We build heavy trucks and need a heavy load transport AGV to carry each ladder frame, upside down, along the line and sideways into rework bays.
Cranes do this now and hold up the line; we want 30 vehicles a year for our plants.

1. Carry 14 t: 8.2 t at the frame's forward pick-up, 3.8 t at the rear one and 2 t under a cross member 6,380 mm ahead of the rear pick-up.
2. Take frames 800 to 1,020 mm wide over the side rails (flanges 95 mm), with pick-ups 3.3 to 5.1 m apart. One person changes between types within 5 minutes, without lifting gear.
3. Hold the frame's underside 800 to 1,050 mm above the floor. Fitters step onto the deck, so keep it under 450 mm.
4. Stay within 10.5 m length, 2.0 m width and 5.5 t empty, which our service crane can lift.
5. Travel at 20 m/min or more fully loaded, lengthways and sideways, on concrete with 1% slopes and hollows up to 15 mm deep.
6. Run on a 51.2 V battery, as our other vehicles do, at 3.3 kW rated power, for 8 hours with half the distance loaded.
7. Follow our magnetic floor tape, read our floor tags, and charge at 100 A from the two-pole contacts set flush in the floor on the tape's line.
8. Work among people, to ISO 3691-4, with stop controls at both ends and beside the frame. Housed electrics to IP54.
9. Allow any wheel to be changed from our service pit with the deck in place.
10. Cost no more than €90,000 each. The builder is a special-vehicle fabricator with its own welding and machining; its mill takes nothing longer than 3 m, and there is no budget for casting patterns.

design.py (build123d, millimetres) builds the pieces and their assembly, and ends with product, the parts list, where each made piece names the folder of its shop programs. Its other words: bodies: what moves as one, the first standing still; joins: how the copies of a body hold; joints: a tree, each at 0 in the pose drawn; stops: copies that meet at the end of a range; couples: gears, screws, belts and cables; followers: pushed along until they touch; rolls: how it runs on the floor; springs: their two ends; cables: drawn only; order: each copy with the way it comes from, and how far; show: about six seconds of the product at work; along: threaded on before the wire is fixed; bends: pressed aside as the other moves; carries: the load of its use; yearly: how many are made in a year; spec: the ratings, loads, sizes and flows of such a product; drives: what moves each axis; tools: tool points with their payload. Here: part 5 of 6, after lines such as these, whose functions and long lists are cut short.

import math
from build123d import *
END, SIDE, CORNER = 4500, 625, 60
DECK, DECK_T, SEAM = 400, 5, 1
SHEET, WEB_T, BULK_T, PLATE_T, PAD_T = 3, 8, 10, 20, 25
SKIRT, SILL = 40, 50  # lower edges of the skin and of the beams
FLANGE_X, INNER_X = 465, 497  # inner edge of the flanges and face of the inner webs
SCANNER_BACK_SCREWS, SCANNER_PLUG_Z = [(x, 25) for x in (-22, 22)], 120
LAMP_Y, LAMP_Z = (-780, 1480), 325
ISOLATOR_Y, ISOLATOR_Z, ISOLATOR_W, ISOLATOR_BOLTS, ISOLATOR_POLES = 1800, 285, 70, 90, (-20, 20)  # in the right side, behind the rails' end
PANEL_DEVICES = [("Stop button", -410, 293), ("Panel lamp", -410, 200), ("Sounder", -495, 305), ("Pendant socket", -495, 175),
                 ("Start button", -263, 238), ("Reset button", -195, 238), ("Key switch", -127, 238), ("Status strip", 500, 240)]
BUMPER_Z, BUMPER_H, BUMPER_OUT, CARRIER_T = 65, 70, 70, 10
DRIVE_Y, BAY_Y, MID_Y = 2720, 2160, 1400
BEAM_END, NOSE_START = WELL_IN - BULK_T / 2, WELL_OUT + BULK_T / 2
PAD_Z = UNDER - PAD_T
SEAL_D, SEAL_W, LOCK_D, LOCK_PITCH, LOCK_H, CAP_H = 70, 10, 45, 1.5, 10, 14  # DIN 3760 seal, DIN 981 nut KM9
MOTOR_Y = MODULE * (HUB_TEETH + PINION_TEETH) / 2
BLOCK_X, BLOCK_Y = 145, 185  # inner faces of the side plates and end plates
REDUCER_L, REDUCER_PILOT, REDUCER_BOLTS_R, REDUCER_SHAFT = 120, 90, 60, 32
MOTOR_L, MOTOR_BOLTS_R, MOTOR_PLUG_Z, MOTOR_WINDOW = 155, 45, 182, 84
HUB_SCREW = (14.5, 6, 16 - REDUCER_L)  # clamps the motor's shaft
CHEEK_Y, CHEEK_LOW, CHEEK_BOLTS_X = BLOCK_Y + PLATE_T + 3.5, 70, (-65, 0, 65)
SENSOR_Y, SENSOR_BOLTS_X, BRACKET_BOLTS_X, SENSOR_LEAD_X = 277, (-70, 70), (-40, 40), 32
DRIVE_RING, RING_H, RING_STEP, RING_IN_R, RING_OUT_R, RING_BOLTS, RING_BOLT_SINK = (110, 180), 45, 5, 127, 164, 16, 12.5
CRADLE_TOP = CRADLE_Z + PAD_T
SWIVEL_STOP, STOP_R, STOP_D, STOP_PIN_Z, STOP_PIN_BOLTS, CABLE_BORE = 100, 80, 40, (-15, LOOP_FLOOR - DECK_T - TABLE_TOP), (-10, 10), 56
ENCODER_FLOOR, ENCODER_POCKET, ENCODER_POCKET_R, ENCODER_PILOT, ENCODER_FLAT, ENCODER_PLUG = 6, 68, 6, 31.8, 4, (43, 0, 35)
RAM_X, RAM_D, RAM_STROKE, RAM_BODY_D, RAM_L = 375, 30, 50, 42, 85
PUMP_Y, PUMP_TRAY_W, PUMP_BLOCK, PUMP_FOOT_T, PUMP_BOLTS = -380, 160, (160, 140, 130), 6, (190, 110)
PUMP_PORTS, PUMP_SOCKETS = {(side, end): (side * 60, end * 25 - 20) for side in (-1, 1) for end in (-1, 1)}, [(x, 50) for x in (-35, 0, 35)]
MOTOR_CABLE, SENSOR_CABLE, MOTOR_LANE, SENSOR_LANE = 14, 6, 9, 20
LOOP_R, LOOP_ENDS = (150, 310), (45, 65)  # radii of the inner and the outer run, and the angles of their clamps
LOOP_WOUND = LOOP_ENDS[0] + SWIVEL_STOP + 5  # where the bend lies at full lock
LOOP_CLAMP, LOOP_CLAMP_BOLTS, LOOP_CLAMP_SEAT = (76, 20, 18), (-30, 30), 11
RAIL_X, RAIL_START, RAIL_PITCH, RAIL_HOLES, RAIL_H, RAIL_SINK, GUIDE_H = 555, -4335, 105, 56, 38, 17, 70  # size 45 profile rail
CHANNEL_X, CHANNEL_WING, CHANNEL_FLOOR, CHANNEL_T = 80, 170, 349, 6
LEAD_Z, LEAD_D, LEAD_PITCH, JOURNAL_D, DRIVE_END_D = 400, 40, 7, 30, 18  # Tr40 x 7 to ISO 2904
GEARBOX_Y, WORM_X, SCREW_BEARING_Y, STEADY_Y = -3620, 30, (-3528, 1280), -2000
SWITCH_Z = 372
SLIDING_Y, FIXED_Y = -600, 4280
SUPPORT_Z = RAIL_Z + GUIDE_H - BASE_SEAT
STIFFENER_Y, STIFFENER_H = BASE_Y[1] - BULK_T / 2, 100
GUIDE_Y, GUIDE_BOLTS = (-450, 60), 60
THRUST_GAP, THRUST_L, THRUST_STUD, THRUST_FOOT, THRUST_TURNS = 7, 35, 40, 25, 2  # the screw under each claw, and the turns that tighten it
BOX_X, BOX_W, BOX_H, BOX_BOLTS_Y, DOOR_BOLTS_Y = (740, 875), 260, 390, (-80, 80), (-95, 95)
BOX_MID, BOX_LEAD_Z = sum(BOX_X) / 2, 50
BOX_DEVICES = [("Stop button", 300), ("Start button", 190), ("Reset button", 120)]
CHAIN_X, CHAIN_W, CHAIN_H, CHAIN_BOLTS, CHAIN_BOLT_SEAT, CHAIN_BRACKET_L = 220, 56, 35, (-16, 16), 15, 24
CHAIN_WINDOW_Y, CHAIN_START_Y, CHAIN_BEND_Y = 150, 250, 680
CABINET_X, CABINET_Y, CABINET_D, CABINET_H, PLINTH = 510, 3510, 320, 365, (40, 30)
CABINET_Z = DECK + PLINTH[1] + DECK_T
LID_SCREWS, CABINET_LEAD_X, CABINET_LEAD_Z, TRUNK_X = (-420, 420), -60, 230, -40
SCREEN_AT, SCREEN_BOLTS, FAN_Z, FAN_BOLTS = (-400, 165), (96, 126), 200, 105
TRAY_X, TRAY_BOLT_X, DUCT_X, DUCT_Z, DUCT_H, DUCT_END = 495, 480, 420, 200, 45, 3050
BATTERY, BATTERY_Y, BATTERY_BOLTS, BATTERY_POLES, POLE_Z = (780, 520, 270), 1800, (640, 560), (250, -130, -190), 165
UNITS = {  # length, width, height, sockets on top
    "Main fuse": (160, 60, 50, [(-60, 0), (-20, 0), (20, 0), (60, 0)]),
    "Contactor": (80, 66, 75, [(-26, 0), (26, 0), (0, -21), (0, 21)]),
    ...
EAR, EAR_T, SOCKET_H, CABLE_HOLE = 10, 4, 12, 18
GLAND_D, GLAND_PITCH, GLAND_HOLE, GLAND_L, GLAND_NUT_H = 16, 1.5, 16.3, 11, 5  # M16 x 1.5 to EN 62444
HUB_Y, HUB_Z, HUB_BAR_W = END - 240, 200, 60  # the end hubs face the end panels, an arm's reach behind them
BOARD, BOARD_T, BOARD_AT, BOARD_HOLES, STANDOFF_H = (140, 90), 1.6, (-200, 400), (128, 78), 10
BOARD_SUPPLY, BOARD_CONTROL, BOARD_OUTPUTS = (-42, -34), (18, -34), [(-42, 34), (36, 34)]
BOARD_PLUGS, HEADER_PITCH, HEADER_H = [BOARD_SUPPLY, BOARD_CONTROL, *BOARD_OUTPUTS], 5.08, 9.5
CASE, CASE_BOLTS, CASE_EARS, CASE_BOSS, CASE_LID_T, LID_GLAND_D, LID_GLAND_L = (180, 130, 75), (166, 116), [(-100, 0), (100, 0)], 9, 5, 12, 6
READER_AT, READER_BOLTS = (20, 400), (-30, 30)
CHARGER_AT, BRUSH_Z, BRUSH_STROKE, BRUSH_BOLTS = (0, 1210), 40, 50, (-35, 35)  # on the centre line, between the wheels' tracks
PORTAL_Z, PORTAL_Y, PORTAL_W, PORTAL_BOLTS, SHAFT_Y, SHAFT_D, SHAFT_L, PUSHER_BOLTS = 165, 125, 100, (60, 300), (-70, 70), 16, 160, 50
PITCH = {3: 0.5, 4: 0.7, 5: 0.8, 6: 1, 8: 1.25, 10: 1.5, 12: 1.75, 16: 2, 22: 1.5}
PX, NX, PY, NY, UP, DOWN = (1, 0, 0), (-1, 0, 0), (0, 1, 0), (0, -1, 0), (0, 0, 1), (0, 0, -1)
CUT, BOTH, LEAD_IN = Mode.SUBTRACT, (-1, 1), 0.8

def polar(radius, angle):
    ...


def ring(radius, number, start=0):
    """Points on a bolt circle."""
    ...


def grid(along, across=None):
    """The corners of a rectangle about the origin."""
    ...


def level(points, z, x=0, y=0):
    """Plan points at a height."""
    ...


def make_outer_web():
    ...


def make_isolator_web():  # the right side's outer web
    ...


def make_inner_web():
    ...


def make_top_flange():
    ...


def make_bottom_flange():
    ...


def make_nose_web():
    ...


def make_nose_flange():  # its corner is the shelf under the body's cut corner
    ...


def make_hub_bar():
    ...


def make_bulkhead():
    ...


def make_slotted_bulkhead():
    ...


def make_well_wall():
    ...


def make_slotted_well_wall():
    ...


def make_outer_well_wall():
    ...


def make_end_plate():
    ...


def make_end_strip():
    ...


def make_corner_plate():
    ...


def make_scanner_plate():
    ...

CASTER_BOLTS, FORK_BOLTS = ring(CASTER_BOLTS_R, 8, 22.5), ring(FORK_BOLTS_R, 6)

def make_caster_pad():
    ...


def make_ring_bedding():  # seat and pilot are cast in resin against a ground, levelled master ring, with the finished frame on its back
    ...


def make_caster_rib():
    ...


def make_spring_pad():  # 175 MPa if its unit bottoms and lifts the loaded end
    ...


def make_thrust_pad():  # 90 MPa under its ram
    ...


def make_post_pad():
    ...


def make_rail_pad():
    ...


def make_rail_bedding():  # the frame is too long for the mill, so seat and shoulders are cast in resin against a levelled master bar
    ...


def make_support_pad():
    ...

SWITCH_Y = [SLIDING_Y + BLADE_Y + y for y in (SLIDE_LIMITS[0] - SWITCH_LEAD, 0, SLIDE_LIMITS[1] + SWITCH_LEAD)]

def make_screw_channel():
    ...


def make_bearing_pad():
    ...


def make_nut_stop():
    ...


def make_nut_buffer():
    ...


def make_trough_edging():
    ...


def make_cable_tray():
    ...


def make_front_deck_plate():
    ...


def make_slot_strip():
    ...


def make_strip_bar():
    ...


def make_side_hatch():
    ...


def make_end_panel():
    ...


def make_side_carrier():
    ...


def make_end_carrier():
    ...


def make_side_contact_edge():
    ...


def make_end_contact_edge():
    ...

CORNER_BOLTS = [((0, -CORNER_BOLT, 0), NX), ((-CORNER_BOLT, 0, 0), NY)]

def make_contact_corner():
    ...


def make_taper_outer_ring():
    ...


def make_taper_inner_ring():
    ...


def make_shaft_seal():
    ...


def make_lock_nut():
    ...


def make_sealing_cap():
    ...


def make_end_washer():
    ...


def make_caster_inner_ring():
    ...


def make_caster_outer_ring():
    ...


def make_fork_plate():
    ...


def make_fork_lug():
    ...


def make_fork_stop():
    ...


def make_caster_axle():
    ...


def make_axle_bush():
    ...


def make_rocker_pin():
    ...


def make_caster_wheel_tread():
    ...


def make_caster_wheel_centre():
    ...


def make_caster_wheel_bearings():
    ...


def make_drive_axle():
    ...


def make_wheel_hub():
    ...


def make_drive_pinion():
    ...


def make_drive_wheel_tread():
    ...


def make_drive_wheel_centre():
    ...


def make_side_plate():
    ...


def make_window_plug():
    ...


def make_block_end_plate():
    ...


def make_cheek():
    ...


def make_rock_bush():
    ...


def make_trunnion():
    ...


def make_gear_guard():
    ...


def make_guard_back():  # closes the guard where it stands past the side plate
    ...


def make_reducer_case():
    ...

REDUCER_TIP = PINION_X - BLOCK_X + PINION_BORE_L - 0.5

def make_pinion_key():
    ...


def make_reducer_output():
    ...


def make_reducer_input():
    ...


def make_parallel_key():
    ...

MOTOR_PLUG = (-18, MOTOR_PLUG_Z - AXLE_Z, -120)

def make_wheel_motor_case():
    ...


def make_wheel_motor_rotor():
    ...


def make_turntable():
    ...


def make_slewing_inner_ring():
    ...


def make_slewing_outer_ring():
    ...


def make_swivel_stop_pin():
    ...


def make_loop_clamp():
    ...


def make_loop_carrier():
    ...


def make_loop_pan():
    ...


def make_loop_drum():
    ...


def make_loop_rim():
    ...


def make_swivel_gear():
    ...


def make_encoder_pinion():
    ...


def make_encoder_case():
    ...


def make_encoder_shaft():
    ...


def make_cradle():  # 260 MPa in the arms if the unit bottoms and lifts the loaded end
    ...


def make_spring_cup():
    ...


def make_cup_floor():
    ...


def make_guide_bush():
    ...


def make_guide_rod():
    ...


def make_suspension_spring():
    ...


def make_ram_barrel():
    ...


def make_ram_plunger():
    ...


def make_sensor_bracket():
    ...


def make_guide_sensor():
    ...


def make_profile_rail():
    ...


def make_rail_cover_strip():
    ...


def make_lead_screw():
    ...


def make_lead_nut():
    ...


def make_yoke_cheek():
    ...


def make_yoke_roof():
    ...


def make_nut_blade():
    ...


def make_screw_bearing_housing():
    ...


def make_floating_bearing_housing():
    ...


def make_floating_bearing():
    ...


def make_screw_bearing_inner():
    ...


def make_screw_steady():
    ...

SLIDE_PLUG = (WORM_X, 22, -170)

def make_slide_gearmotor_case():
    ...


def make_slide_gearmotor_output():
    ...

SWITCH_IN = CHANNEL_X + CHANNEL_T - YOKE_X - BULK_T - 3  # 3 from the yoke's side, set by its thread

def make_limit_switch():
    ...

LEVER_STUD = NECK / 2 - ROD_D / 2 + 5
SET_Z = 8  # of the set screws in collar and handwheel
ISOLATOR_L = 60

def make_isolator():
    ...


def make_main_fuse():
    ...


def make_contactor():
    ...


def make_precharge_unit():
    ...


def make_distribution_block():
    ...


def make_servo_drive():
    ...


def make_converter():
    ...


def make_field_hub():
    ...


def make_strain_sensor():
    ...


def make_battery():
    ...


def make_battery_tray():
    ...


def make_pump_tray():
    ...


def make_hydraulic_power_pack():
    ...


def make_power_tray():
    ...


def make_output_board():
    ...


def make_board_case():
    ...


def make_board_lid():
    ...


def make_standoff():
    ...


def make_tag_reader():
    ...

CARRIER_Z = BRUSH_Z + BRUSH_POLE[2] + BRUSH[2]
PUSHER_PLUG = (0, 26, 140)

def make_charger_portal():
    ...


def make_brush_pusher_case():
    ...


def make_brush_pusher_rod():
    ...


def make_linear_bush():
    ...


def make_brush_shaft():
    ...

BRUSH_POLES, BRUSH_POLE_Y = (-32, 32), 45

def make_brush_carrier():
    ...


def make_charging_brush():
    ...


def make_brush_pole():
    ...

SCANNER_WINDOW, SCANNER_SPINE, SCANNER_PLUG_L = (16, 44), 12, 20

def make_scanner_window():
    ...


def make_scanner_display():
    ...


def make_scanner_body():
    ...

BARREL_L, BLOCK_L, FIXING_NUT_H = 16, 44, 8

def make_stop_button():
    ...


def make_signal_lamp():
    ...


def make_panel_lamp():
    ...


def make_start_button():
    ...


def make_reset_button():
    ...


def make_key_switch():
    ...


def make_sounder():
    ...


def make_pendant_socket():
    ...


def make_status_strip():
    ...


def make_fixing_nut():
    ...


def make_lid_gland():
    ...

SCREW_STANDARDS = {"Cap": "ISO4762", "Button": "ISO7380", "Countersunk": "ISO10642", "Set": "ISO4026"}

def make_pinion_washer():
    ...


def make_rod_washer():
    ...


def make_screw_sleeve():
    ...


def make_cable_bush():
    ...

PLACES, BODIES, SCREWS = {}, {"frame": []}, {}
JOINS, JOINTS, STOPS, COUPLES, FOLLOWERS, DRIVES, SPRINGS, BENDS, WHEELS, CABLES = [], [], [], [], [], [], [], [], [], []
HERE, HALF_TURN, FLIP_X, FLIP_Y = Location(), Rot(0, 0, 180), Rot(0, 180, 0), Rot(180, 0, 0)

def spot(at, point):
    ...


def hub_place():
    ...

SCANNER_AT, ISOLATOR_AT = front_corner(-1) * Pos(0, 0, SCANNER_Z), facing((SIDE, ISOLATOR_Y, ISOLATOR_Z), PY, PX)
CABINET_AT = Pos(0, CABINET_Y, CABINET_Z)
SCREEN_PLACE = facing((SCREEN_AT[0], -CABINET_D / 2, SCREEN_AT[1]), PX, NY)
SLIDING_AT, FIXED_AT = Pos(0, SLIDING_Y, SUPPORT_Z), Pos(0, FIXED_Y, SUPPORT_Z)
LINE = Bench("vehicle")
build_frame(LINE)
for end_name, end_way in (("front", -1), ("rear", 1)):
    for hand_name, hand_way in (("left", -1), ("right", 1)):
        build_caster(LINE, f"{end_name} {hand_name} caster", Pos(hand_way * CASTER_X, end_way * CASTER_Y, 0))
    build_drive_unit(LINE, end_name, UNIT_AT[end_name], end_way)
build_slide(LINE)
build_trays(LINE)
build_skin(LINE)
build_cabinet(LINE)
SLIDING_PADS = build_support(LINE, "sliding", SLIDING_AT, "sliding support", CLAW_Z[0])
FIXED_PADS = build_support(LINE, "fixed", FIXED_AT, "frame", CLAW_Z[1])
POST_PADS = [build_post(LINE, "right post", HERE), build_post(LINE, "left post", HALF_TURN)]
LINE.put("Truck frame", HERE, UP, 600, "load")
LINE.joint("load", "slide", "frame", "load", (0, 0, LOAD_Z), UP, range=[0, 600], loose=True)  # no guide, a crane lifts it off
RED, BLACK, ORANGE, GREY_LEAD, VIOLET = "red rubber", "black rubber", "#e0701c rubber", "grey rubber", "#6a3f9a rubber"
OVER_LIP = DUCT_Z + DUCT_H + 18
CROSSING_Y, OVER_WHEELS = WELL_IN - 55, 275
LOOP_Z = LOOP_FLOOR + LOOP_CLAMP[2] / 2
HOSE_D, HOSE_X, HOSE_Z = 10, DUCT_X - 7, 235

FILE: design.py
def cable(d, finish, *route, at=HERE):
    """A cable round the corners of a route, bent to a radius of five diameters or to the one that a fourth number gives, tighter where the legs are short; a body's name holds the corners after it."""
    body, corners, radii = "frame", [], []
    for item in route:
        if isinstance(item, str):
            body = item
        else:
            corners.append((body, Vector(spot(at, item[:3]))))
            radii.append(item[3] if len(item) > 3 else 5 * d)
    legs = [b - a for (_, a), (_, b) in zip(corners, corners[1:])]
    ways = [leg.normalized() for leg in legs]
    needs = [0, *[math.tan(math.radians(a.get_angle(b)) / 2) for a, b in zip(ways, ways[1:])], 0]
    needs = [need * radius for need, radius in zip(needs, radii)]
    room = [0.98 * leg.length / max(a + b, 1e-6) for leg, a, b in zip(legs, needs, needs[1:])]
    through = [(*corners[0], ways[0])]
    for k, (body, corner) in enumerate(corners[1:-1], 1):
        back = needs[k] * min(1, room[k - 1], room[k])
        through += [(body, corner - ways[k - 1] * back, ways[k - 1]), (body, corner + ways[k] * back, ways[k])]
    through.append((*corners[-1], ways[-1]))
    CABLES.append({"d": d, "finish": finish, "through": [[body, [round(v, 2) for v in point], [round(v, 4) for v in way]] for body, point, way in through]})


def plug(name, copy, k):
    """The mouth of a housed unit's socket."""
    _, _, height, sockets = UNITS[name]
    return tuple(spot(PLACES[name][copy], (*sockets[k], height + SOCKET_H)))


def drop(point, z):
    """From a height down into a socket."""
    return [(*point[:2], z), point]


def rise(point, z):
    return drop(point, z)[::-1]


def arch(d, finish, start, end, z):
    cable(d, finish, *rise(start, z), *drop(end, z))


def lane(side, k):
    """A cable's place in a side tray, counted from the lip."""
    return side * (DUCT_X + 13 + k * (15 if side > 0 else 11))


def tray_floor(d):
    return DUCT_Z + SHEET + d / 2 + 0.5


def wire_power_tray():
    fuse, bus = (lambda k: plug("Main fuse", 0, k)), (lambda k: plug("Distribution block", 0, k))
    poles = [(x, BATTERY_Y - BATTERY[1] / 2 - 25, SILL + POLE_Z) for x in BATTERY_POLES]
    x, y, z = zip(*poles)
    out, back = [tuple(spot(ISOLATOR_AT, (u, 0, -ISOLATOR_L - SOCKET_H))) for u in ISOLATOR_POLES[::-1]]
    cable(12, RED, poles[0], (x[0], MID_Y + 55, z[0]), (DUCT_X, MID_Y + 55, ISOLATOR_Z), (DUCT_X, *out[1:]), out)
    cable(12, BLACK, poles[1], (x[1], MID_Y - 40, z[1]), *drop(bus(2), z[1]))
    cable(12, RED, back, (DUCT_X + 30, *back[1:], 40), (DUCT_X + 30, MID_Y - 70, ISOLATOR_Z), (fuse(0)[0], MID_Y - 70, ISOLATOR_Z), *drop(fuse(0), ISOLATOR_Z))
    arch(12, RED, fuse(3), plug("Contactor", 0, 0), 180)
    arch(12, RED, plug("Contactor", 0, 1), plug("Contactor", 1, 1), 200)
    arch(12, RED, plug("Contactor", 1, 0), bus(3), 195)
    arch(5, RED, plug("Contactor", 0, 2), plug("Precharge unit", 0, 1), 160)
    arch(5, RED, plug("Precharge unit", 0, 0), bus(1), 140)
    arch(6, RED, fuse(1), plug("Converter", 0, 0), 160)
    arch(6, BLACK, bus(0), plug("Converter", 0, 1), 140)

    (u, v), over = CHARGER_AT, CARRIER_Z + 55
    plus, minus = [(u + x, v + BRUSH_POLE_Y, CARRIER_Z + 12) for x in BRUSH_POLES]
    cable(10, RED, "brush", *rise(plus, over), "frame", (u - 150, plus[1], over), *drop(plug("Contactor", 2, 1), 190))
    cable(10, BLACK, "brush", *rise(minus, over), "frame", (u + 150, minus[1], over), *drop(bus(10), 160))
    arch(10, RED, plug("Contactor", 2, 0), fuse(2), 250)

    hub = lambda k: plug("Field hub", 0, k)
    for k in range(5):
        arch(10, BLACK, bus(5 + k), plug("Servo drive", k, 0), 245)
        if k:
            arch(6, VIOLET, plug("Servo drive", k - 1, 2), plug("Servo drive", k, 1), 228)
    on_board = lambda point: (BOARD_AT[0] + point[0], BOARD_AT[1] + point[1], SILL + CASE_BOSS + STANDOFF_H + BOARD_T + HEADER_H)
    arch(6, GREY_LEAD, plug("Converter", 0, 2), on_board(BOARD_SUPPLY), 185)
    arch(8, GREY_LEAD, plug("Converter", 0, 3), hub(13), 160)
    arch(7, GREY_LEAD, hub(14), on_board(BOARD_CONTROL), 190)
    arch(6, GREY_LEAD, (*READER_AT, SILL - DECK_T + 18), hub(16), 125)
    for k, socket in enumerate((4, 15, 5)):
        arch(5, GREY_LEAD, hub(socket), plug("Contactor", k, 3), 218 + 8 * k)
    arch(5, GREY_LEAD, on_board(BOARD_OUTPUTS[0]), plug("Precharge unit", 0, 2), 205)
    socket = (u, v + PUSHER_PLUG[1], PORTAL_Z + PUSHER_PLUG[2])
    cable(6, GREY_LEAD, *rise(on_board(BOARD_OUTPUTS[1]), socket[2]), (u - 110, socket[1] + 50, socket[2]), (u, socket[1] + 50, socket[2]), socket)
    cable(6, VIOLET, poles[2], (x[2], MID_Y - 60, z[2]), (x[2], MID_Y - 220, 275), *drop(plug("Servo drive", 4, 2), 275))


def wire_pump():
    """The power pack's supply, the CAN line through it, and a hose along the outside of a tray to each ram."""
    on_pack = lambda point: (point[0], PUMP_Y + point[1], SILL + PUMP_BLOCK[2] + SOCKET_H)
    starts = [(6, VIOLET, plug("Field hub", 0, 8), 100), (8, BLACK, plug("Distribution block", 0, 4), 115), (6, VIOLET, plug("Servo drive", 0, 1), 130)]
    for (d, finish, start, x), socket in zip(starts, PUMP_SOCKETS):
        cable(d, finish, *rise(start, 270), (x, 0, 270), *drop(on_pack(socket), 270))
    for (side, end), port in PUMP_PORTS.items():
        start, ram, low = on_pack(port), (side * RAM_X, end * DRIVE_Y, CRADLE_TOP - RAM_L), CRADLE_TOP - RAM_L - 70
        cable(HOSE_D, BLACK, *rise(start, HOSE_Z), (side * HOSE_X, start[1], HOSE_Z), (side * HOSE_X, end * (BAY_Y + 200), HOSE_Z),
              f"{'front' if end < 0 else 'rear'} cradle", (ram[0], ram[1] - end * 180, low), *drop(ram, low))


def motor_run(k, end, place, d):
    """From a servo drive over the lip and down into the right tray."""
    socket, x = plug("Servo drive", k, 3), lane(1, place)
    return [*rise(socket, OVER_LIP), (x, socket[1], OVER_LIP), (x, socket[1] + end * 200, tray_floor(d))]


def round_about(centre, radius, start, end):
    """The corners of a route that follows an arc, in the plan."""
    count = math.ceil(abs(end - start) / (30 if radius < LOOP_R[0] else 15))
    step = (end - start) / count
    return [(*[a + b for a, b in zip(centre, polar(radius / math.cos(math.radians(step / 2)), start + (k + 0.5) * step))], radius) for k in range(count)]


def loop_exit(end, offset, x, z=LOOP_Z):
    """Where a lead that runs straight on from the fixed clamp comes to an X."""
    across, along = polar(1, LOOP_ENDS[1])
    return x, end * (DRIVE_Y - (LOOP_R[1] - offset - x * across) / along), z


def swivel_loop(name, end, offset):
    """Up the swivel's bore and over the carrier to its clamp, along the drum, through the rolling bend and back along the rim to the fixed clamp.
    Between the clamps the leads lie loose: the bend rolls a third as far as the unit turns, from 76 to 150 degrees, and none twists or crosses another.
     offset: the lead's place in the clamps, outward on the drum."""
    (inner, outer), (first, last), x = LOOP_R, LOOP_ENDS, -6
    across, along = polar(1, first)
    lead_in = (inner * along - LOOP_CLAMP[1] * across) / (1 + along)
    bend = LOOP_WOUND - SWIVEL_STOP * (inner + offset) / (inner + outer)
    placed = lambda corners: [(u, end * (DRIVE_Y - v), LOOP_Z, radius) for u, v, radius in corners]
    return [(x, end * (DRIVE_Y + offset), MOTOR_PLUG_Z), f"{name} turntable",
            *placed([(x, -offset, 3 * MOTOR_CABLE), *round_about(((inner - lead_in) * across + LOOP_CLAMP[1] * along, lead_in), lead_in + offset, -90, first)]),
            f"{name} cradle", *placed(round_about((0, 0), inner + offset, first, bend)),
            *placed(round_about(polar((inner + outer) / 2, bend), (outer - inner) / 2 - offset, bend + 180, bend)),
            *placed(round_about((0, 0), outer - offset, bend, last))]


def wire_motors():
    for name, end, drives in (("front", -1, (0, 1)), ("rear", 1, (4, 3))):
        middle = end * DRIVE_Y
        for place, (k, outward) in enumerate(zip(drives, BOTH)):
            x, side = lane(1, place), outward * end
            socket = (side * (BLOCK_X - REDUCER_L + MOTOR_PLUG[2]), middle + side * (MOTOR_Y + MOTOR_PLUG[0]), MOTOR_PLUG_Z)
            cable(MOTOR_CABLE, ORANGE, f"{name} rocker", socket, (socket[0], middle + side * MOTOR_LANE, MOTOR_PLUG_Z), *swivel_loop(name, end, outward * MOTOR_LANE),
                  loop_exit(end, outward * MOTOR_LANE, x), "frame", (x, end * (BAY_Y + 100), tray_floor(MOTOR_CABLE)), *motor_run(k, end, place, MOTOR_CABLE)[::-1])
    x, z = lane(1, 2), LEAD_Z + SLIDE_PLUG[2]
    cable(10, ORANGE, *motor_run(2, -1, 2, 10), (x, 50 - DUCT_END, tray_floor(10)), (x, -CROSSING_Y, z), (WORM_X, -CROSSING_Y, z), (WORM_X, GEARBOX_Y + SLIDE_PLUG[1], z))


def to_middle_hub(row, place, d):
    """Out of the left tray to the middle hub; row 0 comes from the front."""
    socket, x, z = plug("Field hub", 0, 9 * row + place), lane(-1, place), OVER_LIP + 10 * place
    return [(x, socket[1] + (2 * row - 1) * 200, tray_floor(d)), (x, socket[1], z), *drop(socket, z)]


def wire_middle():
    for y, row, place in zip(SWITCH_Y, (0, 0, 1), (1, 0, 0)):
        x = lane(-1, place)
        cable(5, BLACK, (-CHANNEL_X - CHANNEL_T - 24, y, SWITCH_Z), (-200, y, SWITCH_Z), (x + 60, y, OVER_LIP), (x, y, OVER_LIP), (x, y + (1 - 2 * row) * 150, tray_floor(5)),
              *to_middle_hub(row, place, 5))
    for row, y in enumerate(LAMP_Y):
        inward = 1 - 2 * row
        for side, place in ((-1, 2 - row), (1, 3)):
            x = lane(side, place)
            start = [(side * (SIDE - BLOCK_L), y, LAMP_Z), (x, y, LAMP_Z), (x, y, tray_floor(5) + 20), (x, y + inward * 150, tray_floor(5))]
            if side < 0:
                cable(5, BLACK, *start, *to_middle_hub(row, place, 5))
            else:
                socket, across = plug("Field hub", 0, (6, 17)[row]), (60, 690)[row]
                cable(5, BLACK, *start, (x, across - inward * 250, tray_floor(5)), (x, across, 300), (socket[0], across, 300), *drop(socket, 300))

def wire_end(name, end, turn):
    """Everything that reaches an end's hub; places count as at the front."""
    sockets = [spot(hub_place(), (x, y, UNITS["Field hub"][2] + SOCKET_H)) for x, y in UNITS["Field hub"][3]]
    into = lambda k, before=45: [(sockets[k][0], sockets[k][1] - before, sockets[k][2]), sockets[k]]
    for (_, x, z), k in zip(PANEL_DEVICES, (10, 3, 9, 2, 11, 12, 5, 6)):
        cable(5, GREY_LEAD, (x, BLOCK_L - SHEET - END, z), (x, 70 - END, z), *into(k, 70 + 6 * (k % 9)), at=turn)
    lead_z = BUMPER_Z - BUMPER_H / 2 + 4.5
    cable(5, BLACK, (0, -END, lead_z), (0, 60 - END, lead_z), *into(4), at=turn)
    cable(7, GREY_LEAD, *[spot(SCANNER_AT, (0, -back, SCANNER_PLUG_Z)) for back in (SCANNER_PLUG_L, 165)], *into(1, 55), at=turn)
    for side, edge in ((-1, 0), (1, 8)):
        x, y = side * (SIDE - CORNER + 10), CORNER - END
        cable(5, BLACK, (x, -END, lead_z), (x, y, lead_z), (side * (FLANGE_X - 60), y, lead_z), *into(edge, 30), at=turn)
        cable(5, BLACK, (side * SIDE, y - 15, lead_z), (side * (SIDE - 30), y - 15, lead_z), (side * (SIDE - 30), y + 30, lead_z), (side * SIDE, y + 30, lead_z), at=turn)

    def between_casters(place):
        """Through both well walls, over the hub's bar and round into the hub; place counts from the vehicle's left."""
        k = place if end < 0 else 4 - place
        x, z, way_in = 72 + 12 * k, OVER_WHEELS, into(13 + k)
        return [spot(turn, p) for p in [(x, -CROSSING_Y, z), (x, -NOSE_START - 20, z), (way_in[0][0], -HUB_Y, z), (*way_in[0][:2], z), *way_in]]

    middle, over, row = end * DRIVE_Y, LOOP_Z + 12, (end + 1) // 2
    for place, outward in ((4, -1), (3, 1)):
        side, offset = outward * end, outward * SENSOR_LANE
        x, beside, low = -side * SENSOR_LEAD_X, 215 - offset / 2, CRADLE_TOP + SENSOR_CABLE / 2 + 0.5
        cable(SENSOR_CABLE, VIOLET, f"{name} turntable", *rise((x, middle + side * SENSOR_Y, CHEEK_LOW + 11), MOTOR_PLUG_Z), (x, middle + side * SENSOR_Y / 4, MOTOR_PLUG_Z),
              *swivel_loop(name, end, offset), loop_exit(end, offset, beside - 50), loop_exit(end, offset, beside, over), (beside, middle - end * 170, over),
              (beside, middle - end * 100, low), (beside, middle + end * 180, low), (beside - 70, middle + end * 280, low), "frame", *between_casters(place))
    x, _, z = start = spot(PLACES["Encoder case"][row], ENCODER_PLUG)
    cable(SENSOR_CABLE, VIOLET, f"{name} cradle", start, (x, middle + end * 64, z), (-130, middle + end * 70, PAD_Z), "frame", (-130, middle + end * 220, PAD_Z), *between_casters(1))
    x, y, z = start = plug("Strain sensor", row, 0)
    way = between_casters(2)
    cable(5, BLACK, start, (x, y - end * 60, z), (way[0][0], y - end * 60, OVER_WHEELS), *way[1:])
    cable(8, VIOLET, *to_middle_hub(row, 3 - row, 8)[::-1], (lane(-1, 3 - row), end * CROSSING_Y, tray_floor(8)), *between_casters(0))


def wire_support(at, body, junction):
    """From a support's junction box to both its button boxes."""
    over, behind = PLATE_T + 80, STIFFENER_Y - 10
    for side, k in ((-1, 0), (1, 2)):
        socket, x, z = spot(at.inverse(), plug("Junction box", junction, k)), side * BOX_MID, PLATE_T + BOX_LEAD_Z
        back, inside = side * (BOX_X[1] - BLOCK_L), side * (BOX_X[0] + 30)
        levels = [PLATE_T + height for _, height in BOX_DEVICES]
        cable(6, GREY_LEAD, body, *rise(socket, over), (side * 140, behind, over), (side * BOX_X[0], behind, over), (x, behind, z), (x, 60, z), (inside, 0, z),
              (inside, 0, levels[-1]), (back, 0, levels[-1]), at=at)
        for y, low, high in zip((-6, 6), levels[1:], levels):
            cable(4, GREY_LEAD, body, (back, y, low), (back - side * 25, y, low), (back - side * 25, y, high), (back, y, high), at=at)


def wire_supports():
    wire_support(SLIDING_AT, "sliding support", 0)
    wire_support(FIXED_AT, "frame", 1)
    start, end = plug("Field hub", 0, 7), plug("Junction box", 0, 1)
    low, high = DECK + DECK_T + CHAIN_H / 2, SUPPORT_Z + PLATE_T + STIFFENER_H + CHAIN_H / 2
    radius = (high - low) / 2
    bend = [(CHAIN_X, CHAIN_BEND_Y + radius, low, radius), "sliding support", (CHAIN_X, CHAIN_BEND_Y + radius, high, radius)]
    cable(12, BLACK, *rise(start, 320), (CHAIN_X, start[1], 320), (CHAIN_X, start[1], low), *bend, (CHAIN_X, end[1], high, 36), *drop(end, high))
    cable(CHAIN_H, "black plastic", (CHAIN_X, CHAIN_START_Y + CHAIN_BRACKET_L / 2, low), *bend, (CHAIN_X, SLIDING_Y + STIFFENER_Y + CHAIN_BRACKET_L / 2, high))


def wire_cabinet():
    safety, vehicle = (lambda k: plug("Safety controller", 0, k)), (lambda k: plug("Vehicle controller", 0, k))
    x, z, high = lane(-1, 3), tray_floor(8), CABINET_Z + CABINET_LEAD_Z
    cable(8, VIOLET, *to_middle_hub(1, 3, 8)[::-1], (x, CROSSING_Y + 12, z), (-160, CROSSING_Y + 12, z + 25), (TRUNK_X, CROSSING_Y + 12, z + 25), (TRUNK_X, CABINET_Y, z + 25),
          (TRUNK_X, CABINET_Y, high), *drop(safety(2), high))
    arch(6, VIOLET, safety(5), vehicle(4), high + 25)
    arch(6, GREY_LEAD, plug("Wireless client", 0, 0), vehicle(5), CABINET_Z + 120)
    wall, lid = [spot(place, (0, 0, -GLAND_L)) for place in PLACES["Antenna"]]
    cable(5, BLACK, wall, (wall[0], wall[1] + 60, wall[2]), *drop(plug("Wireless client", 0, 1), wall[2]))
    arch(5, BLACK, lid, plug("Wireless client", 0, 2), lid[2] - 70)
    socket = plug("Junction box", 1, 1)
    cable(8, GREY_LEAD, *rise(safety(4), high), (CABINET_LEAD_X, CABINET_Y + 100, high), (CABINET_LEAD_X, socket[1] - 80, high), *drop(socket, high))
    screen = spot(CABINET_AT * SCREEN_PLACE, (0, 0, -36))
    cable(6, GREY_LEAD, screen, (screen[0], screen[1] + 40, screen[2]), *drop(vehicle(0), screen[2]))
    for side, k in ((-1, 1), (1, 3)):
        corner = (side * (CABINET_X - SHEET - 25), CABINET_Y - 52, CABINET_Z + FAN_Z + 45)
        cable(4, BLACK, corner, (corner[0] - side * 30, *corner[1:]), *drop(vehicle(k), corner[2]))


wire_power_tray()
wire_pump()
wire_motors()
wire_middle()
wire_end("front", -1, HERE)
wire_end("rear", 1, HALF_TURN)
wire_supports()
wire_cabinet()

# ---------------------------------------------------------------- what each piece is

WHITE, GREY, S355, S235 = "#e9e9ea paint", "#b9bcc0 paint", "structural steel S355", "mild steel S235"
MADE = {
    (S355, WHITE): ["Outer web", "Isolator web", "Inner web", "Top flange", "Bottom flange", "Nose web", "Nose flange", "Bulkhead", "Slotted bulkhead", "Well wall", "Slotted well wall",
                    "Outer well wall", "End plate", "End strip", "Corner plate", "Caster pad", "Spring pad", "Post pad", "Support pad", "Bearing pad", "Support base",
                    "Base rib", "Base stiffener", "Scanner plate", "Caster rib", "Nut stop", "Thrust pad", "Hub bar"],
    (S235, WHITE): ["Screw channel", "Trough edging", "Cable tray", "Front deck plate", "Caster deck plate", "Right drive deck plate", "Left drive deck plate",
                    "Short deck plate", "Long deck plate", "Cable deck plate", "Battery deck plate", "Rear drive deck plate", "Cabinet deck plate", "Rear deck plate",
                    "Screw cover", "Side hatch", "End panel", "Cross cover wall", "Cross cover back", "Cross cover lid", "Screw shroud", "Right box wall", "Left box wall",
                    "Box floor", "Box roof", "Box door", "Cabinet floor", "Cabinet wall", "Cabinet back", "Lid tab", "Cabinet lid", "Chain trough"],
    (S355, GREY): ["Rail pad", "Tower foot", "Tower column", "Tower cap", "Tower neck", "Tower head", "Post foot", "Post tube", "Post gusset", "Post head", "Width bracket"],
    (S355, "dark grey paint"): ["Swivel stop pin", "Fork plate", "Fork lug", "Fork stop", "Side plate", "Block end plate", "Cheek", "Turntable", "Cradle",
                                "Spring cup", "Cup floor"],
    (S235, "#d4c92a paint"): ["Rail stop"],
    (S235, "zinc steel"): ["End washer", "Nut blade", "Yoke roof", "Yoke cheek", "Battery tray", "Power tray", "Pump tray", "Charger portal", "Brush carrier",
                           "Guard back", "Loop carrier", "Loop drum", "Pad shim", "Post shim"],
    (S355, "zinc steel"): ["Holddown rod", "Claw"],
    (S235, "black paint"): ["Plinth bar", "Strip bar"],
    ("alloy steel 42CrMo4", "blackened steel"): ["Caster axle", "Rocker pin", "Drive axle", "Wheel hub", "Drive pinion", "Trunnion", "Guide rod"],
    ("steel C45", "blackened steel"): ["Gib", "Swivel gear", "Encoder pinion"],
    ("hardened shaft steel", "ground steel"): ["Brush shaft"],
    ("phosphor bronze", "bronze"): ["Rock bush", "Guide bush"],
    ("spring steel", "blue paint"): ["Suspension spring"],
    ("aluminium 6063-T6", "aluminium"): ["Side carrier", "End carrier"],
    ("aluminium 5052-H32", "aluminium"): ["Sensor bracket", "Loop pan", "Loop rim"],
    ("acetal (POM)", "white plastic"): ["Screw steady"],
    ("PA6", "#d9cfb0 plastic"): ["Load pad", "Post load pad"],
    ("PA12", "black plastic"): ["Gear guard"],
    ("rubber EPDM", "black rubber"): ["Slot strip", "Window plug"],
    ("rubber NR", "#d4c92a rubber"): ["Rail buffer", "Nut buffer"],
    ("FR4", "green plastic"): ["Output board"],
}


def tapped(size, points, way, depth, pitch=None):
    """The threads of a bought unit's tapped holes, in the face that looks that way."""
    return [{"male": False, "d": size, "pitch": pitch or PITCH[size], "from": list(p), "to": [a - depth * b for a, b in zip(p, way)]} for p in points]


def stud(size, length, pitch=None):
    return [{"male": True, "d": size, "pitch": pitch or PITCH[size], "from": [0, 0, 0], "to": [0, 0, -length]}]


def bought(name, material, finish, grams, threads=None):
    return {"bought": name, "material": material, "finish": finish, "grams": grams, **({"threads": threads} if threads else {})}


STEEL, ALU, PLASTIC, HARD = "steel", "aluminium", "PA6", "bearing steel 100Cr6"
ROLLER_BEARING = "taper roller bearing 30210, 50 x 90 x 21.75"
CASTER_WHEEL = "crowned polyurethane wheel 250 x 65, 95 Shore A, with sealed ball bearings, bore 50, 1900 kg"  # 1150 kg at most on a straight run
CASTER_BEARING = "sealed four-point ball slewing ring 145 x 300 x 50, 25 kN m"  # 7 kN m at most
DRIVE_WHEEL = "polyurethane drive wheel 250 x 100, 95 Shore A, six-hole centre, 2700 kg"  # 1840 kg at most
REDUCER = "planetary reducer, size 100, two stages, 50:1, 330 N m and 500 peak, shaft 32 on taper rollers for 9 kN radial and 12 peak"
WHEEL_MOTOR = "servo motor 48 V 800 W, 2.55 N m to 3000 rpm and 7.65 peak, 3600 rpm at most, flange 80, with 4 N m spring brake and encoder, IP65"
SLEWING_RING = "sealed four-point ball slewing ring 220 x 360 x 45"
ENCODER = "absolute multi-turn encoder 58 mm, 14 bit a turn, CANopen, 24 V, square flange 63.5, shaft 10 with flat, IP67"
RAIL = "profile rail 45 with two blocks, 5880 long, 77 kN each"
LEAD_SCREW = "lead screw Tr40x7, rolled, ends machined, with a bronze block nut that has two driving lugs"
SCREW_BEARING = "bearing support unit BK30 with paired angular contact bearings and lock nut"
FLOAT_BEARING = "floating support unit BF30 with a sealed ball bearing that slides in its bore, and circlip"
GEARMOTOR = "servo worm gearmotor 48 V 400 W, 14:1, hollow shaft 18, with brake and encoder, IP65"
WIDTH_SCREW = "lead screw Tr24x5, right and left hand, with two bronze flange nuts"
PUSHER = "in-line linear actuator, DC motor 24 V 20 W, 150 N, stroke 50, self-locking, with end switches, direction input and a potential-free signal when retracted, IP65"
BOARD_BOX = "die-cast enclosure 180 x 130 x 80 with lugs and a gasketed lid, tapped for four glands, IP66"  # 54 over the board: 22 for the plugs, 32 for their wires
SCANNER = "safety laser scanner 24 V 6 W, 275 degrees, 9 m protective field, PL d, IP65"
RAM = "single-acting hydraulic plunger cylinder 30 x 50, flange mounted, 250 bar"
CHARGING_BRUSH = "two-pole sprung charging brush 60 V 150 A, travel 22, 40 N a pole"
BARREL = stud(22, BARREL_L)
BOUGHT = {
    "Taper outer ring": bought(ROLLER_BEARING, HARD, "ground steel", 178),
    "Taper inner ring": bought(ROLLER_BEARING, HARD, "ground steel", 362),
    "Shaft seal": bought("rotary shaft seal 70 x 90 x 10, type A, nbr", "rubber NBR", "black rubber", 38),
    "Lock nut": bought("slotted lock nut KM9 M45x1.5, self-locking", STEEL, "steel", 120, [{"male": False, "d": LOCK_D, "pitch": LOCK_PITCH, "from": [0, 0, 0], "to": [0, 0, LOCK_H]}]),
    "Sealing cap": bought("sealing cap 90 x 14, nbr over a steel insert", "rubber NBR", "grey rubber", 70),
    "Axle bush": bought("wrapped composite bush 30 x 34 x 30", STEEL, "bronze", 45),
    "Caster inner ring": bought(CASTER_BEARING, "alloy steel 42CrMo4", "steel", 7800, tapped(12, level(FORK_BOLTS, 0), DOWN, 24)),
    "Caster outer ring": bought(CASTER_BEARING, "alloy steel 42CrMo4", "steel", 10200),
    "Caster wheel tread": bought(CASTER_WHEEL, "polyurethane", "#b8642a plastic", 1100),
    "Caster wheel centre": bought(CASTER_WHEEL, "cast iron", "dark grey paint", 6800),
    "Caster wheel bearings": bought(CASTER_WHEEL, HARD, "ground steel", 1100),
    "Drive wheel tread": bought(DRIVE_WHEEL, "polyurethane", "#b8642a plastic", 1800),
    "Drive wheel centre": bought(DRIVE_WHEEL, STEEL, "dark grey paint", 9500),
    "Reducer case": bought(REDUCER, STEEL, "blackened steel", 5200, tapped(8, level(ring(REDUCER_BOLTS_R, 4, 45), 0), UP, 16) + tapped(6, level(ring(MOTOR_BOLTS_R, 4, 45), -REDUCER_L), DOWN, 13)),
    "Reducer output": bought(REDUCER, STEEL, "ground steel", 890, tapped(10, [(0, 0, REDUCER_TIP)], UP, 24)),
    "Reducer input": bought(REDUCER, STEEL, "ground steel", 500, tapped(5, [(HUB_SCREW[0], -0.75, HUB_SCREW[2])], PY, 13)),
    "Parallel key": bought("parallel key DIN6885 A 6 x 6 x 32, steel C45", "steel C45", "steel", 9),
    "Pinion key": bought("parallel key DIN6885 AB 10 x 8 x 40, steel C45", "steel C45", "steel", 24),
    "Pinion washer": bought("penny washer 10.5 x 40 x 2.5, zinc steel", STEEL, "zinc steel", 23),
    "Rod washer": {"bought": "ISO7089 M16"},
    "Wheel motor case": bought(WHEEL_MOTOR, ALU, "black paint", 3100),
    "Wheel motor rotor": bought(WHEEL_MOTOR, STEEL, "ground steel", 460),
    "Slewing inner ring": bought(SLEWING_RING, "alloy steel 42CrMo4", "steel", 9000, tapped(12, level(ring(RING_IN_R, RING_BOLTS, 180 / RING_BOLTS), 0), DOWN, 24)),
    "Slewing outer ring": bought(SLEWING_RING, "alloy steel 42CrMo4", "steel", 10200, tapped(12, level(ring(RING_OUT_R, RING_BOLTS, 180 / RING_BOLTS), RING_H), UP, 24)),
    "Ram barrel": bought(RAM, STEEL, "black paint", 780),
    "Ram plunger": bought(RAM, "steel C45", "chrome", 570),
    "Hydraulic power pack": bought("hydraulic power pack 48 V 400 W, 160 bar, 1.5 l, CANopen, IP65; two circuits, each with seat valves, relief valve, pressure sensor, "
                                   "0.5 l accumulator and let-down screw", ALU, "dark grey paint", 17000),
    "Strain sensor": bought("bolt-on strain sensor with amplifier, 24 V, IP67", "stainless steel 304", "steel", 250),
    "Encoder case": bought(ENCODER, ALU, "aluminium", 260),
    "Encoder shaft": bought(ENCODER, "stainless steel 303", "steel", 40),
    "Guide sensor": bought("magnetic guide sensor, 16 points, 24 V, CANopen, IP65", ALU, "blue plastic", 350, tapped(5, [(x, 0, 0) for x in SENSOR_BOLTS_X], UP, 10)),
    "Profile rail": bought(RAIL, HARD, "steel", 61200),
    "Rail cover strip": bought("self-adhesive stainless cover tape 34 x 0.3 for a size 45 profile rail", "stainless spring steel 301", "steel", 470),
    "Rail bedding": bought("pourable epoxy levelling resin for machine guideways", "resin", "#b9bcc0 plastic", 3200),
    "Ring bedding": bought("pourable epoxy chocking resin for slewing rings", "resin", "#b9bcc0 plastic", 350),
    "Rail block": bought(RAIL, HARD, "blackened steel", 2700, tapped(10, level(grid(GUIDE_BOLTS), GUIDE_H), UP, 17)),
    "Lead screw": bought(LEAD_SCREW, "steel C45", "blackened steel", 40000),
    "Lead nut": bought(LEAD_SCREW, "phosphor bronze", "bronze", 2600),
    "Screw bearing housing": bought(SCREW_BEARING, STEEL, "blackened steel", 3000),
    "Floating bearing housing": bought(FLOAT_BEARING, STEEL, "blackened steel", 1750),
    "Floating bearing": bought(FLOAT_BEARING, HARD, "ground steel", 200),
    "Screw bearing inner": bought(SCREW_BEARING, HARD, "ground steel", 450),
    "Slide gearmotor case": bought(GEARMOTOR, ALU, "black paint", 3100),
    "Slide gearmotor output": bought(GEARMOTOR, STEEL, "ground steel", 230),
    "Limit switch": bought("inductive proximity switch M12x1 with lock nut, 24 V, 8 mm on all metals, IP67", "brass", "nickel", 40, stud(12, SWITCH_IN, 1)),
    "Width screw": bought(WIDTH_SCREW, "steel C45", "steel", 2800),
    "Width nut": bought(WIDTH_SCREW, "phosphor bronze", "bronze", 420),
    "Width bush": bought("wrapped composite bush 25 x 28 x 25", STEEL, "bronze", 22),
    "Set collar": bought("set collar DIN 705 A 25", STEEL, "zinc steel", 90, tapped(8, [(0, 20, SET_Z)], PY, 7.5)),
    "Handwheel": bought("disc handwheel 160, bore 25, with set screw thread", ALU, "#d4c92a paint", 800, tapped(8, [(0, 22, SET_Z)], PY, 9.5)),
    "Pad washer": {"bought": "ISO7089 M8"},
    "Clamping lever": bought("adjustable clamping lever M12 x 50 with brass tip, lever 190", STEEL, "#b0204a plastic", 450, stud(12, LEVER_STUD)),
    "Thrust screw": bought("star-grip thrust screw M12 x 40, grip 50, with a pressure foot", STEEL, "zinc steel", 330, stud(12, THRUST_STUD)),
    "Side contact edge": bought("safety contact edge 70 x 70 with 8k2 switching strip, stroke 45, 4440 long", "rubber EPDM", "#2b2a30 rubber", 9000),
    "End contact edge": bought("safety contact edge 70 x 70 with 8k2 switching strip, stroke 45, 1130 long", "rubber EPDM", "#2b2a30 rubber", 2300),
    "Contact corner": bought("active corner for safety contact edge 70 x 70, switching all round, on a tapped aluminium angle", "rubber EPDM", "#2b2a30 rubber", 560,
                             [thread for point, way in CORNER_BOLTS for thread in tapped(6, [point], way, CARRIER_T)]),
    "Scanner body": bought(SCANNER, ALU, "white paint", 950, tapped(5, [(x, 0, z) for x, z in SCANNER_BACK_SCREWS], NY, 10)),
    "Scanner window": bought(SCANNER, "PC", "black plastic", 80),
    "Scanner display": bought(SCANNER, "PC", "black plastic", 45),
    "Stop button": bought("emergency stop button, mushroom 70 mm, twist release, two break contacts 24 V 3 A, M22, IP65", PLASTIC, "#9c2a26 plastic", 70, BARREL),
    "Signal lamp": bought("dome signal lamp 70 mm, LED 24 V 2 W, green light, M22, IP65", "PC", "#f2fff6 plastic", 70, BARREL),
    "Panel lamp": bought("flat signal lamp 70 mm, LED 24 V 2 W, green light, M22, IP65", "PC", "#f2fff6 plastic", 40, BARREL),
    "Start button": bought("push button 40 mm, green, 24 V 3 A, M22, IP65", PLASTIC, "#3f9a94 plastic", 25, BARREL),
    "Reset button": bought("push button 40 mm, blue, 24 V 3 A, M22, IP65", PLASTIC, "#2a62c0 plastic", 25, BARREL),
    "Key switch": bought("key switch 40 mm, 24 V 3 A, M22, IP65", PLASTIC, "black plastic", 45, BARREL),
    "Sounder": bought("panel sounder 24 V 1 W, 90 dB, M22, IP65", PLASTIC, "#77737c plastic", 60, BARREL),
    "Pendant socket": bought("panel socket for the hand pendant, 24 V, M22, IP65", PLASTIC, "#38383c plastic", 70, BARREL),
    "Status strip": bought("LED status strip 24 V 2 W, M22, IP65", "PC", "#6a6064 plastic", 70, BARREL),
    "Fixing nut": bought("fixing nut M22x1.5", PLASTIC, "grey plastic", 3, tapped(22, [(0, 0, 0)], UP, FIXING_NUT_H)),
    "Cable gland": bought("cable gland M16x1.5 for 5 to 9 mm, IP68", PLASTIC, "grey plastic", 8, stud(GLAND_D, GLAND_L, GLAND_PITCH)),
    "Gland nut": bought("gland lock nut M16x1.5", PLASTIC, "grey plastic", 2, tapped(GLAND_D, [(0, 0, 0)], UP, GLAND_NUT_H, GLAND_PITCH)),
    "Lid gland": bought("cable gland M12x1.5 for 3 to 7 mm, IP68", PLASTIC, "grey plastic", 4, stud(LID_GLAND_D, LID_GLAND_L, GLAND_PITCH)),
    "Board case": bought(BOARD_BOX, ALU, "grey paint", 680, tapped(3, level(grid(*BOARD_HOLES), CASE_BOSS), UP, 7) + tapped(4, level(grid(*CASE_BOLTS), CASE[2]), UP, 10)),
    "Board lid": bought(BOARD_BOX, ALU, "grey paint", 300, tapped(LID_GLAND_D, level(BOARD_PLUGS, CASE_LID_T), UP, CASE_LID_T, GLAND_PITCH)),
    "Cable bush": bought("split cable bush for an 18 mm hole, bore 13", "rubber EPDM", "black rubber", 3),
    **{f"{name} deck board": bought("recycled polyurethane board 45, 550 kg/m3, with sanded non-slip top, cut to size", "polyurethane", "black plastic", grams)
       for name, grams in (("Front", 17800), ("Caster", 4900), ("Right drive", 9400), ("Left drive", 9400), ("Short", 5700), ("Long", 12500), ("Cable", 9300), ("Battery", 16000))},
    "Chain bracket": bought("energy chain 35 x 56, bend radius 100, 1.8 m long: end bracket with strain relief", PLASTIC, "black plastic", 45),
    "Loop clamp": bought("two-part clamp for two 14 mm and two 6 mm cables", PLASTIC, "black plastic", 22),
    "Antenna": bought("dome antenna 2.4 and 5 GHz, M16 stud, with coaxial lead, IP67", PLASTIC, "black plastic", 50, stud(GLAND_D, GLAND_L, GLAND_PITCH)),
    "Screw sleeve": bought("flanged spacer sleeve 6.4 x 8.5 x 20", STEEL, "zinc steel", 4),
    "Touch screen": bought("touch screen 5 inch, 24 V 5 W, IP65 all round", "PC", "black plastic", 450),
    "Cabinet fan": bought("filter fan 120 x 25, 24 V 4 W, with threaded inserts, IP55", PLASTIC, "black plastic", 180, tapped(4, level(grid(FAN_BOLTS), 0), DOWN, 10)),
    "Battery": bought("lithium iron phosphate battery 51.2 V 304 Ah with management, fuse, protection and thermistors, IP54", STEEL, "#3a7d44 paint", 135000, None),
    "Isolator": bought("panel-mounted battery isolator switch 80 V 250 A with padlockable handle, IP65", PLASTIC, "red plastic", 600),
    "Main fuse": bought("covered fuse holder 80 V with 150 A main, 125 A charging and 10 A control fuses, IP54", PLASTIC, "black plastic", 250),
    "Contactor": bought("sealed DC contactor 200 A, coil 24 V 4 W with suppressor, with mirror contact, IP66", PLASTIC, "black plastic", 450),
    "Precharge unit": bought("precharge resistor 47 ohm 100 W with 24 V relay, IP65", ALU, "gold", 200),
    "Distribution block": bought("two-pole distribution block 80 V 200 A with branch fuses, IP54", PLASTIC, "grey plastic", 1500),
    "Servo drive": bought("servo drive 48 V, 20 A, 60 A peak, with safe stop 1, safely limited speed, safe torque off, brake output and CANopen, IP65", ALU, "dark grey paint", 1100),
    "Converter": bought("DC converter 48 V to 24 V 15 A, fused, IP65", ALU, "aluminium", 1100),
    "Field hub": bought("safety field hub 24 V, 18 keyed M12 sockets, IP67", PLASTIC, "#d8b21c plastic", 900),
    "Junction box": bought("junction box 24 V, 3 keyed M12 sockets, IP67", PLASTIC, "black plastic", 220),
    "Vehicle controller": bought("vehicle controller 24 V 25 W, with CAN and Ethernet, IP67", ALU, "blue paint", 1800),
    "Safety controller": bought("safety controller 24 V 8 W, PL e, IP67", PLASTIC, "#d8b21c plastic", 800),
    "Wireless client": bought("industrial wireless client 24 V 5 W, IP65", ALU, "dark grey paint", 350),
    "Standoff": bought("male-female hexagon standoff M3 x 10 + 6, brass", "brass", "brass", 2, stud(3, 6) + tapped(3, [(0, 0, STANDOFF_H)], UP, 6)),
    "Tag reader": bought("RFID floor tag reader 24 V 2 W, IP67", PLASTIC, "blue plastic", 200, tapped(5, [(x, 0, 0) for x in READER_BOLTS], UP, 10)),
    "Brush pusher case": bought(PUSHER, ALU, "aluminium", 750),
    "Brush pusher rod": bought(PUSHER, "stainless steel 304", "steel", 200, tapped(6, [(0, 0, 0)], DOWN, 14)),
    "Linear bush": bought("flanged linear ball bush LMK16", HARD, "steel", 110),
    "Charging brush": bought(CHARGING_BRUSH, "PA6-GF30", "black plastic", 600),
    "Brush pole": bought(CHARGING_BRUSH, "copper", "copper", 1250),
    "Truck frame": {**bought("truck ladder frame", STEEL, "#35363c paint", 750000), "prop": True},
}
PIECES = {name: {"folder": name.lower().replace(" ", "_"), "material": material, "finish": finish} for (material, finish), names in MADE.items() for name in names}
PIECES.update(BOUGHT)
PIECES.update({name: {"bought": f"{SCREW_STANDARDS[kind]} M{size}x{length}"} for name, (kind, size, length) in SCREWS.items()})


def copies(name, piece):
    return [place * piece for place in PLACES[name]]


if __name__ == "__main__":
    assembly = Compound(children=[
        *copies("Outer web", make_outer_web()),  # Outer web
        *copies("Bottom flange", make_bottom_flange()),  # Bottom flange
        *copies("Nose flange", make_nose_flange()),  # Nose flange
        *copies("Top flange", make_top_flange()),  # Top flange
        *copies("Inner web", make_inner_web()),  # Inner web
        *copies("Nose web", make_nose_web()),  # Nose web
        *copies("Cable tray", make_cable_tray()),  # Cable tray
        *copies("Spring pad", make_spring_pad()),  # Spring pad
        *copies("Thrust pad", make_thrust_pad()),  # Thrust pad
        *copies("Caster pad", make_caster_pad()),  # Caster pad
        *copies("Caster rib", make_caster_rib()),  # Caster rib
        *copies("Rail pad", make_rail_pad()),  # Rail pad
        *copies("Support pad", make_support_pad()),  # Support pad
        *copies("Isolator web", make_isolator_web()),  # Isolator web
        *copies("Slotted bulkhead", make_slotted_bulkhead()),  # Slotted bulkhead
        *copies("Bulkhead", make_bulkhead()),  # Bulkhead
        *copies("Slotted well wall", make_slotted_well_wall()),  # Slotted well wall
        *copies("Well wall", make_well_wall()),  # Well wall
        *copies("Outer well wall", make_outer_well_wall()),  # Outer well wall
        *copies("Screw channel", make_screw_channel()),  # Screw channel
        *copies("Nut stop", make_nut_stop()),  # Nut stop
        *copies("Trough edging", make_trough_edging()),  # Trough edging
        *copies("Post pad", make_post_pad()),  # Post pad
        *copies("Bearing pad", make_bearing_pad()),  # Bearing pad
        *copies("Hub bar", make_hub_bar()),  # Hub bar
        *copies("End plate", make_end_plate()),  # End plate
        *copies("End strip", make_end_strip()),  # End strip
        *copies("Scanner plate", make_scanner_plate()),  # Scanner plate
        *copies("Corner plate", make_corner_plate()),  # Corner plate
        *copies("Strain sensor", make_strain_sensor()),  # Strain sensor
        *copies("Cable bush", make_cable_bush()),  # Cable bush
        *copies("Ring bedding", make_ring_bedding()),  # Ring bedding
        *copies("Fork plate", make_fork_plate()),  # Fork plate
        *copies("Fork lug", make_fork_lug()),  # Fork lug
        *copies("Fork stop", make_fork_stop()),  # Fork stop
        *copies("Caster inner ring", make_caster_inner_ring()),  # Caster inner ring
        *copies("Caster outer ring", make_caster_outer_ring()),  # Caster outer ring
        *copies("Caster axle", make_caster_axle()),  # Caster axle
        *copies("Axle bush", make_axle_bush()),  # Axle bush
        *copies("Caster wheel tread", make_caster_wheel_tread()),  # Caster wheel tread
        *copies("Caster wheel centre", make_caster_wheel_centre()),  # Caster wheel centre
        *copies("Caster wheel bearings", make_caster_wheel_bearings()),  # Caster wheel bearings
        *copies("End washer", make_end_washer()),  # End washer
        *copies("Rocker pin", make_rocker_pin()),  # Rocker pin
        *copies("Drive axle", make_drive_axle()),  # Drive axle
        *copies("Reducer case", make_reducer_case()),  # Reducer case
        *copies("Reducer output", make_reducer_output()),  # Reducer output
        *copies("Reducer input", make_reducer_input()),  # Reducer input
        *copies("Wheel motor case", make_wheel_motor_case()),  # Wheel motor case
        *copies("Wheel motor rotor", make_wheel_motor_rotor()),  # Wheel motor rotor
        *copies("Pinion key", make_pinion_key()),  # Pinion key
        *copies("Side plate", make_side_plate()),  # Side plate
        *copies("Window plug", make_window_plug()),  # Window plug
        *copies("Drive pinion", make_drive_pinion()),  # Drive pinion
        *copies("Pinion washer", make_pinion_washer()),  # Pinion washer
        *copies("Block end plate", make_block_end_plate()),  # Block end plate
        *copies("Rock bush", make_rock_bush()),  # Rock bush
        *copies("Guard back", make_guard_back()),  # Guard back
        *copies("Wheel hub", make_wheel_hub()),  # Wheel hub
        *copies("Taper outer ring", make_taper_outer_ring()),  # Taper outer ring
        *copies("Taper inner ring", make_taper_inner_ring()),  # Taper inner ring
        *copies("Shaft seal", make_shaft_seal()),  # Shaft seal
        *copies("Lock nut", make_lock_nut()),  # Lock nut
        *copies("Sealing cap", make_sealing_cap()),  # Sealing cap
        *copies("Gear guard", make_gear_guard()),  # Gear guard
        *copies("Drive wheel tread", make_drive_wheel_tread()),  # Drive wheel tread
        *copies("Drive wheel centre", make_drive_wheel_centre()),  # Drive wheel centre
        *copies("Turntable", make_turntable()),  # Turntable
        *copies("Swivel stop pin", make_swivel_stop_pin()),  # Swivel stop pin
        *copies("Swivel gear", make_swivel_gear()),  # Swivel gear
        *copies("Slewing inner ring", make_slewing_inner_ring()),  # Slewing inner ring
        *copies("Slewing outer ring", make_slewing_outer_ring()),  # Slewing outer ring
        *copies("Cheek", make_cheek()),  # Cheek
        *copies("Trunnion", make_trunnion()),  # Trunnion
        *copies("Sensor bracket", make_sensor_bracket()),  # Sensor bracket
        *copies("Guide sensor", make_guide_sensor()),  # Guide sensor
        *copies("Cradle", make_cradle()),  # Cradle
        *copies("Spring cup", make_spring_cup()),  # Spring cup
        *copies("Cup floor", make_cup_floor()),  # Cup floor
        *copies("Guide bush", make_guide_bush()),  # Guide bush
        *copies("Encoder case", make_encoder_case()),  # Encoder case
        *copies("Encoder shaft", make_encoder_shaft()),  # Encoder shaft
        *copies("Encoder pinion", make_encoder_pinion()),  # Encoder pinion
        *copies("Loop pan", make_loop_pan()),  # Loop pan
        *copies("Loop rim", make_loop_rim()),  # Loop rim
        *copies("Loop clamp", make_loop_clamp()),  # Loop clamp
        *copies("Loop carrier", make_loop_carrier()),  # Loop carrier
        *copies("Loop drum", make_loop_drum()),  # Loop drum
        *copies("Ram barrel", make_ram_barrel()),  # Ram barrel
        *copies("Ram plunger", make_ram_plunger()),  # Ram plunger
        *copies("Suspension spring", make_suspension_spring()),  # Suspension spring
        *copies("Guide rod", make_guide_rod()),  # Guide rod
        *copies("Rod washer", make_rod_washer()),  # Rod washer
        *copies("Lead screw", make_lead_screw()),  # Lead screw
        *copies("Lead nut", make_lead_nut()),  # Lead nut
        *copies("Screw bearing housing", make_screw_bearing_housing()),  # Screw bearing housing
        *copies("Screw bearing inner", make_screw_bearing_inner()),  # Screw bearing inner
        *copies("Floating bearing housing", make_floating_bearing_housing()),  # Floating bearing housing
        *copies("Floating bearing", make_floating_bearing()),  # Floating bearing
        *copies("Parallel key", make_parallel_key()),  # Parallel key
        *copies("Slide gearmotor case", make_slide_gearmotor_case()),  # Slide gearmotor case
        *copies("Slide gearmotor output", make_slide_gearmotor_output()),  # Slide gearmotor output
        *copies("Nut buffer", make_nut_buffer()),  # Nut buffer
        *copies("Screw sleeve", make_screw_sleeve()),  # Screw sleeve
        *copies("Screw steady", make_screw_steady()),  # Screw steady
        *copies("Limit switch", make_limit_switch()),  # Limit switch
        *copies("Yoke roof", make_yoke_roof()),  # Yoke roof
        *copies("Nut blade", make_nut_blade()),  # Nut blade
        *copies("Yoke cheek", make_yoke_cheek()),  # Yoke cheek
        *copies("Rail bedding", make_rail_bedding()),  # Rail bedding
        *copies("Profile rail", make_profile_rail()),  # Profile rail
        *copies("Rail cover strip", make_rail_cover_strip()),  # Rail cover strip
        *copies("Slot strip", make_slot_strip()),  # Slot strip
        *copies("Strip bar", make_strip_bar()),  # Strip bar
        *copies("Power tray", make_power_tray()),  # Power tray
        *copies("Main fuse", make_main_fuse()),  # Main fuse
        *copies("Contactor", make_contactor()),  # Contactor
        *copies("Precharge unit", make_precharge_unit()),  # Precharge unit
        *copies("Distribution block", make_distribution_block()),  # Distribution block
        *copies("Servo drive", make_servo_drive()),  # Servo drive
        *copies("Converter", make_converter()),  # Converter

        *copies("Field hub", make_field_hub()),  # Field hub
        *copies("Board case", make_board_case()),  # Board case
        *copies("Standoff", make_standoff()),  # Standoff
        *copies("Output board", make_output_board()),  # Output board
        *copies("Board lid", make_board_lid()),  # Board lid
        *copies("Lid gland", make_lid_gland()),  # Lid gland
        *copies("Tag reader", make_tag_reader()),  # Tag reader
        *copies("Charger portal", make_charger_portal()),  # Charger portal
        *copies("Linear bush", make_linear_bush()),  # Linear bush
        *copies("Brush pusher case", make_brush_pusher_case()),  # Brush pusher case
        *copies("Brush pusher rod", make_brush_pusher_rod()),  # Brush pusher rod
        *copies("Brush carrier", make_brush_carrier()),  # Brush carrier
        *copies("Brush shaft", make_brush_shaft()),  # Brush shaft
        *copies("Charging brush", make_charging_brush()),  # Charging brush
        *copies("Brush pole", make_brush_pole()),  # Brush pole
        *copies("Battery tray", make_battery_tray()),  # Battery tray
        *copies("Battery", make_battery()),  # Battery
        *copies("Pump tray", make_pump_tray()),  # Pump tray
        *copies("Hydraulic power pack", make_hydraulic_power_pack()),  # Hydraulic power pack
        *copies("Isolator", make_isolator()),  # Isolator
        *copies("Scanner body", make_scanner_body()),  # Scanner body
        *copies("Scanner window", make_scanner_window()),  # Scanner window
        *copies("Scanner display", make_scanner_display()),  # Scanner display
        *copies("End panel", make_end_panel()),  # End panel
        *copies("Stop button", make_stop_button()),  # Stop button
        *copies("Panel lamp", make_panel_lamp()),  # Panel lamp
        *copies("Sounder", make_sounder()),  # Sounder
        *copies("Pendant socket", make_pendant_socket()),  # Pendant socket
        *copies("Start button", make_start_button()),  # Start button
        *copies("Reset button", make_reset_button()),  # Reset button
        *copies("Key switch", make_key_switch()),  # Key switch
        *copies("Status strip", make_status_strip()),  # Status strip
        *copies("Fixing nut", make_fixing_nut()),  # Fixing nut
        *copies("End carrier", make_end_carrier()),  # End carrier
        *copies("End contact edge", make_end_contact_edge()),  # End contact edge
        *copies("Side carrier", make_side_carrier()),  # Side carrier
        *copies("Side contact edge", make_side_contact_edge()),  # Side contact edge
        *copies("Signal lamp", make_signal_lamp()),  # Signal lamp
        *copies("Side hatch", make_side_hatch()),  # Side hatch
        *copies("Contact corner", make_contact_corner()),  # Contact corner
        *copies("Front deck plate", make_front_deck_plate()),  # Front deck plate
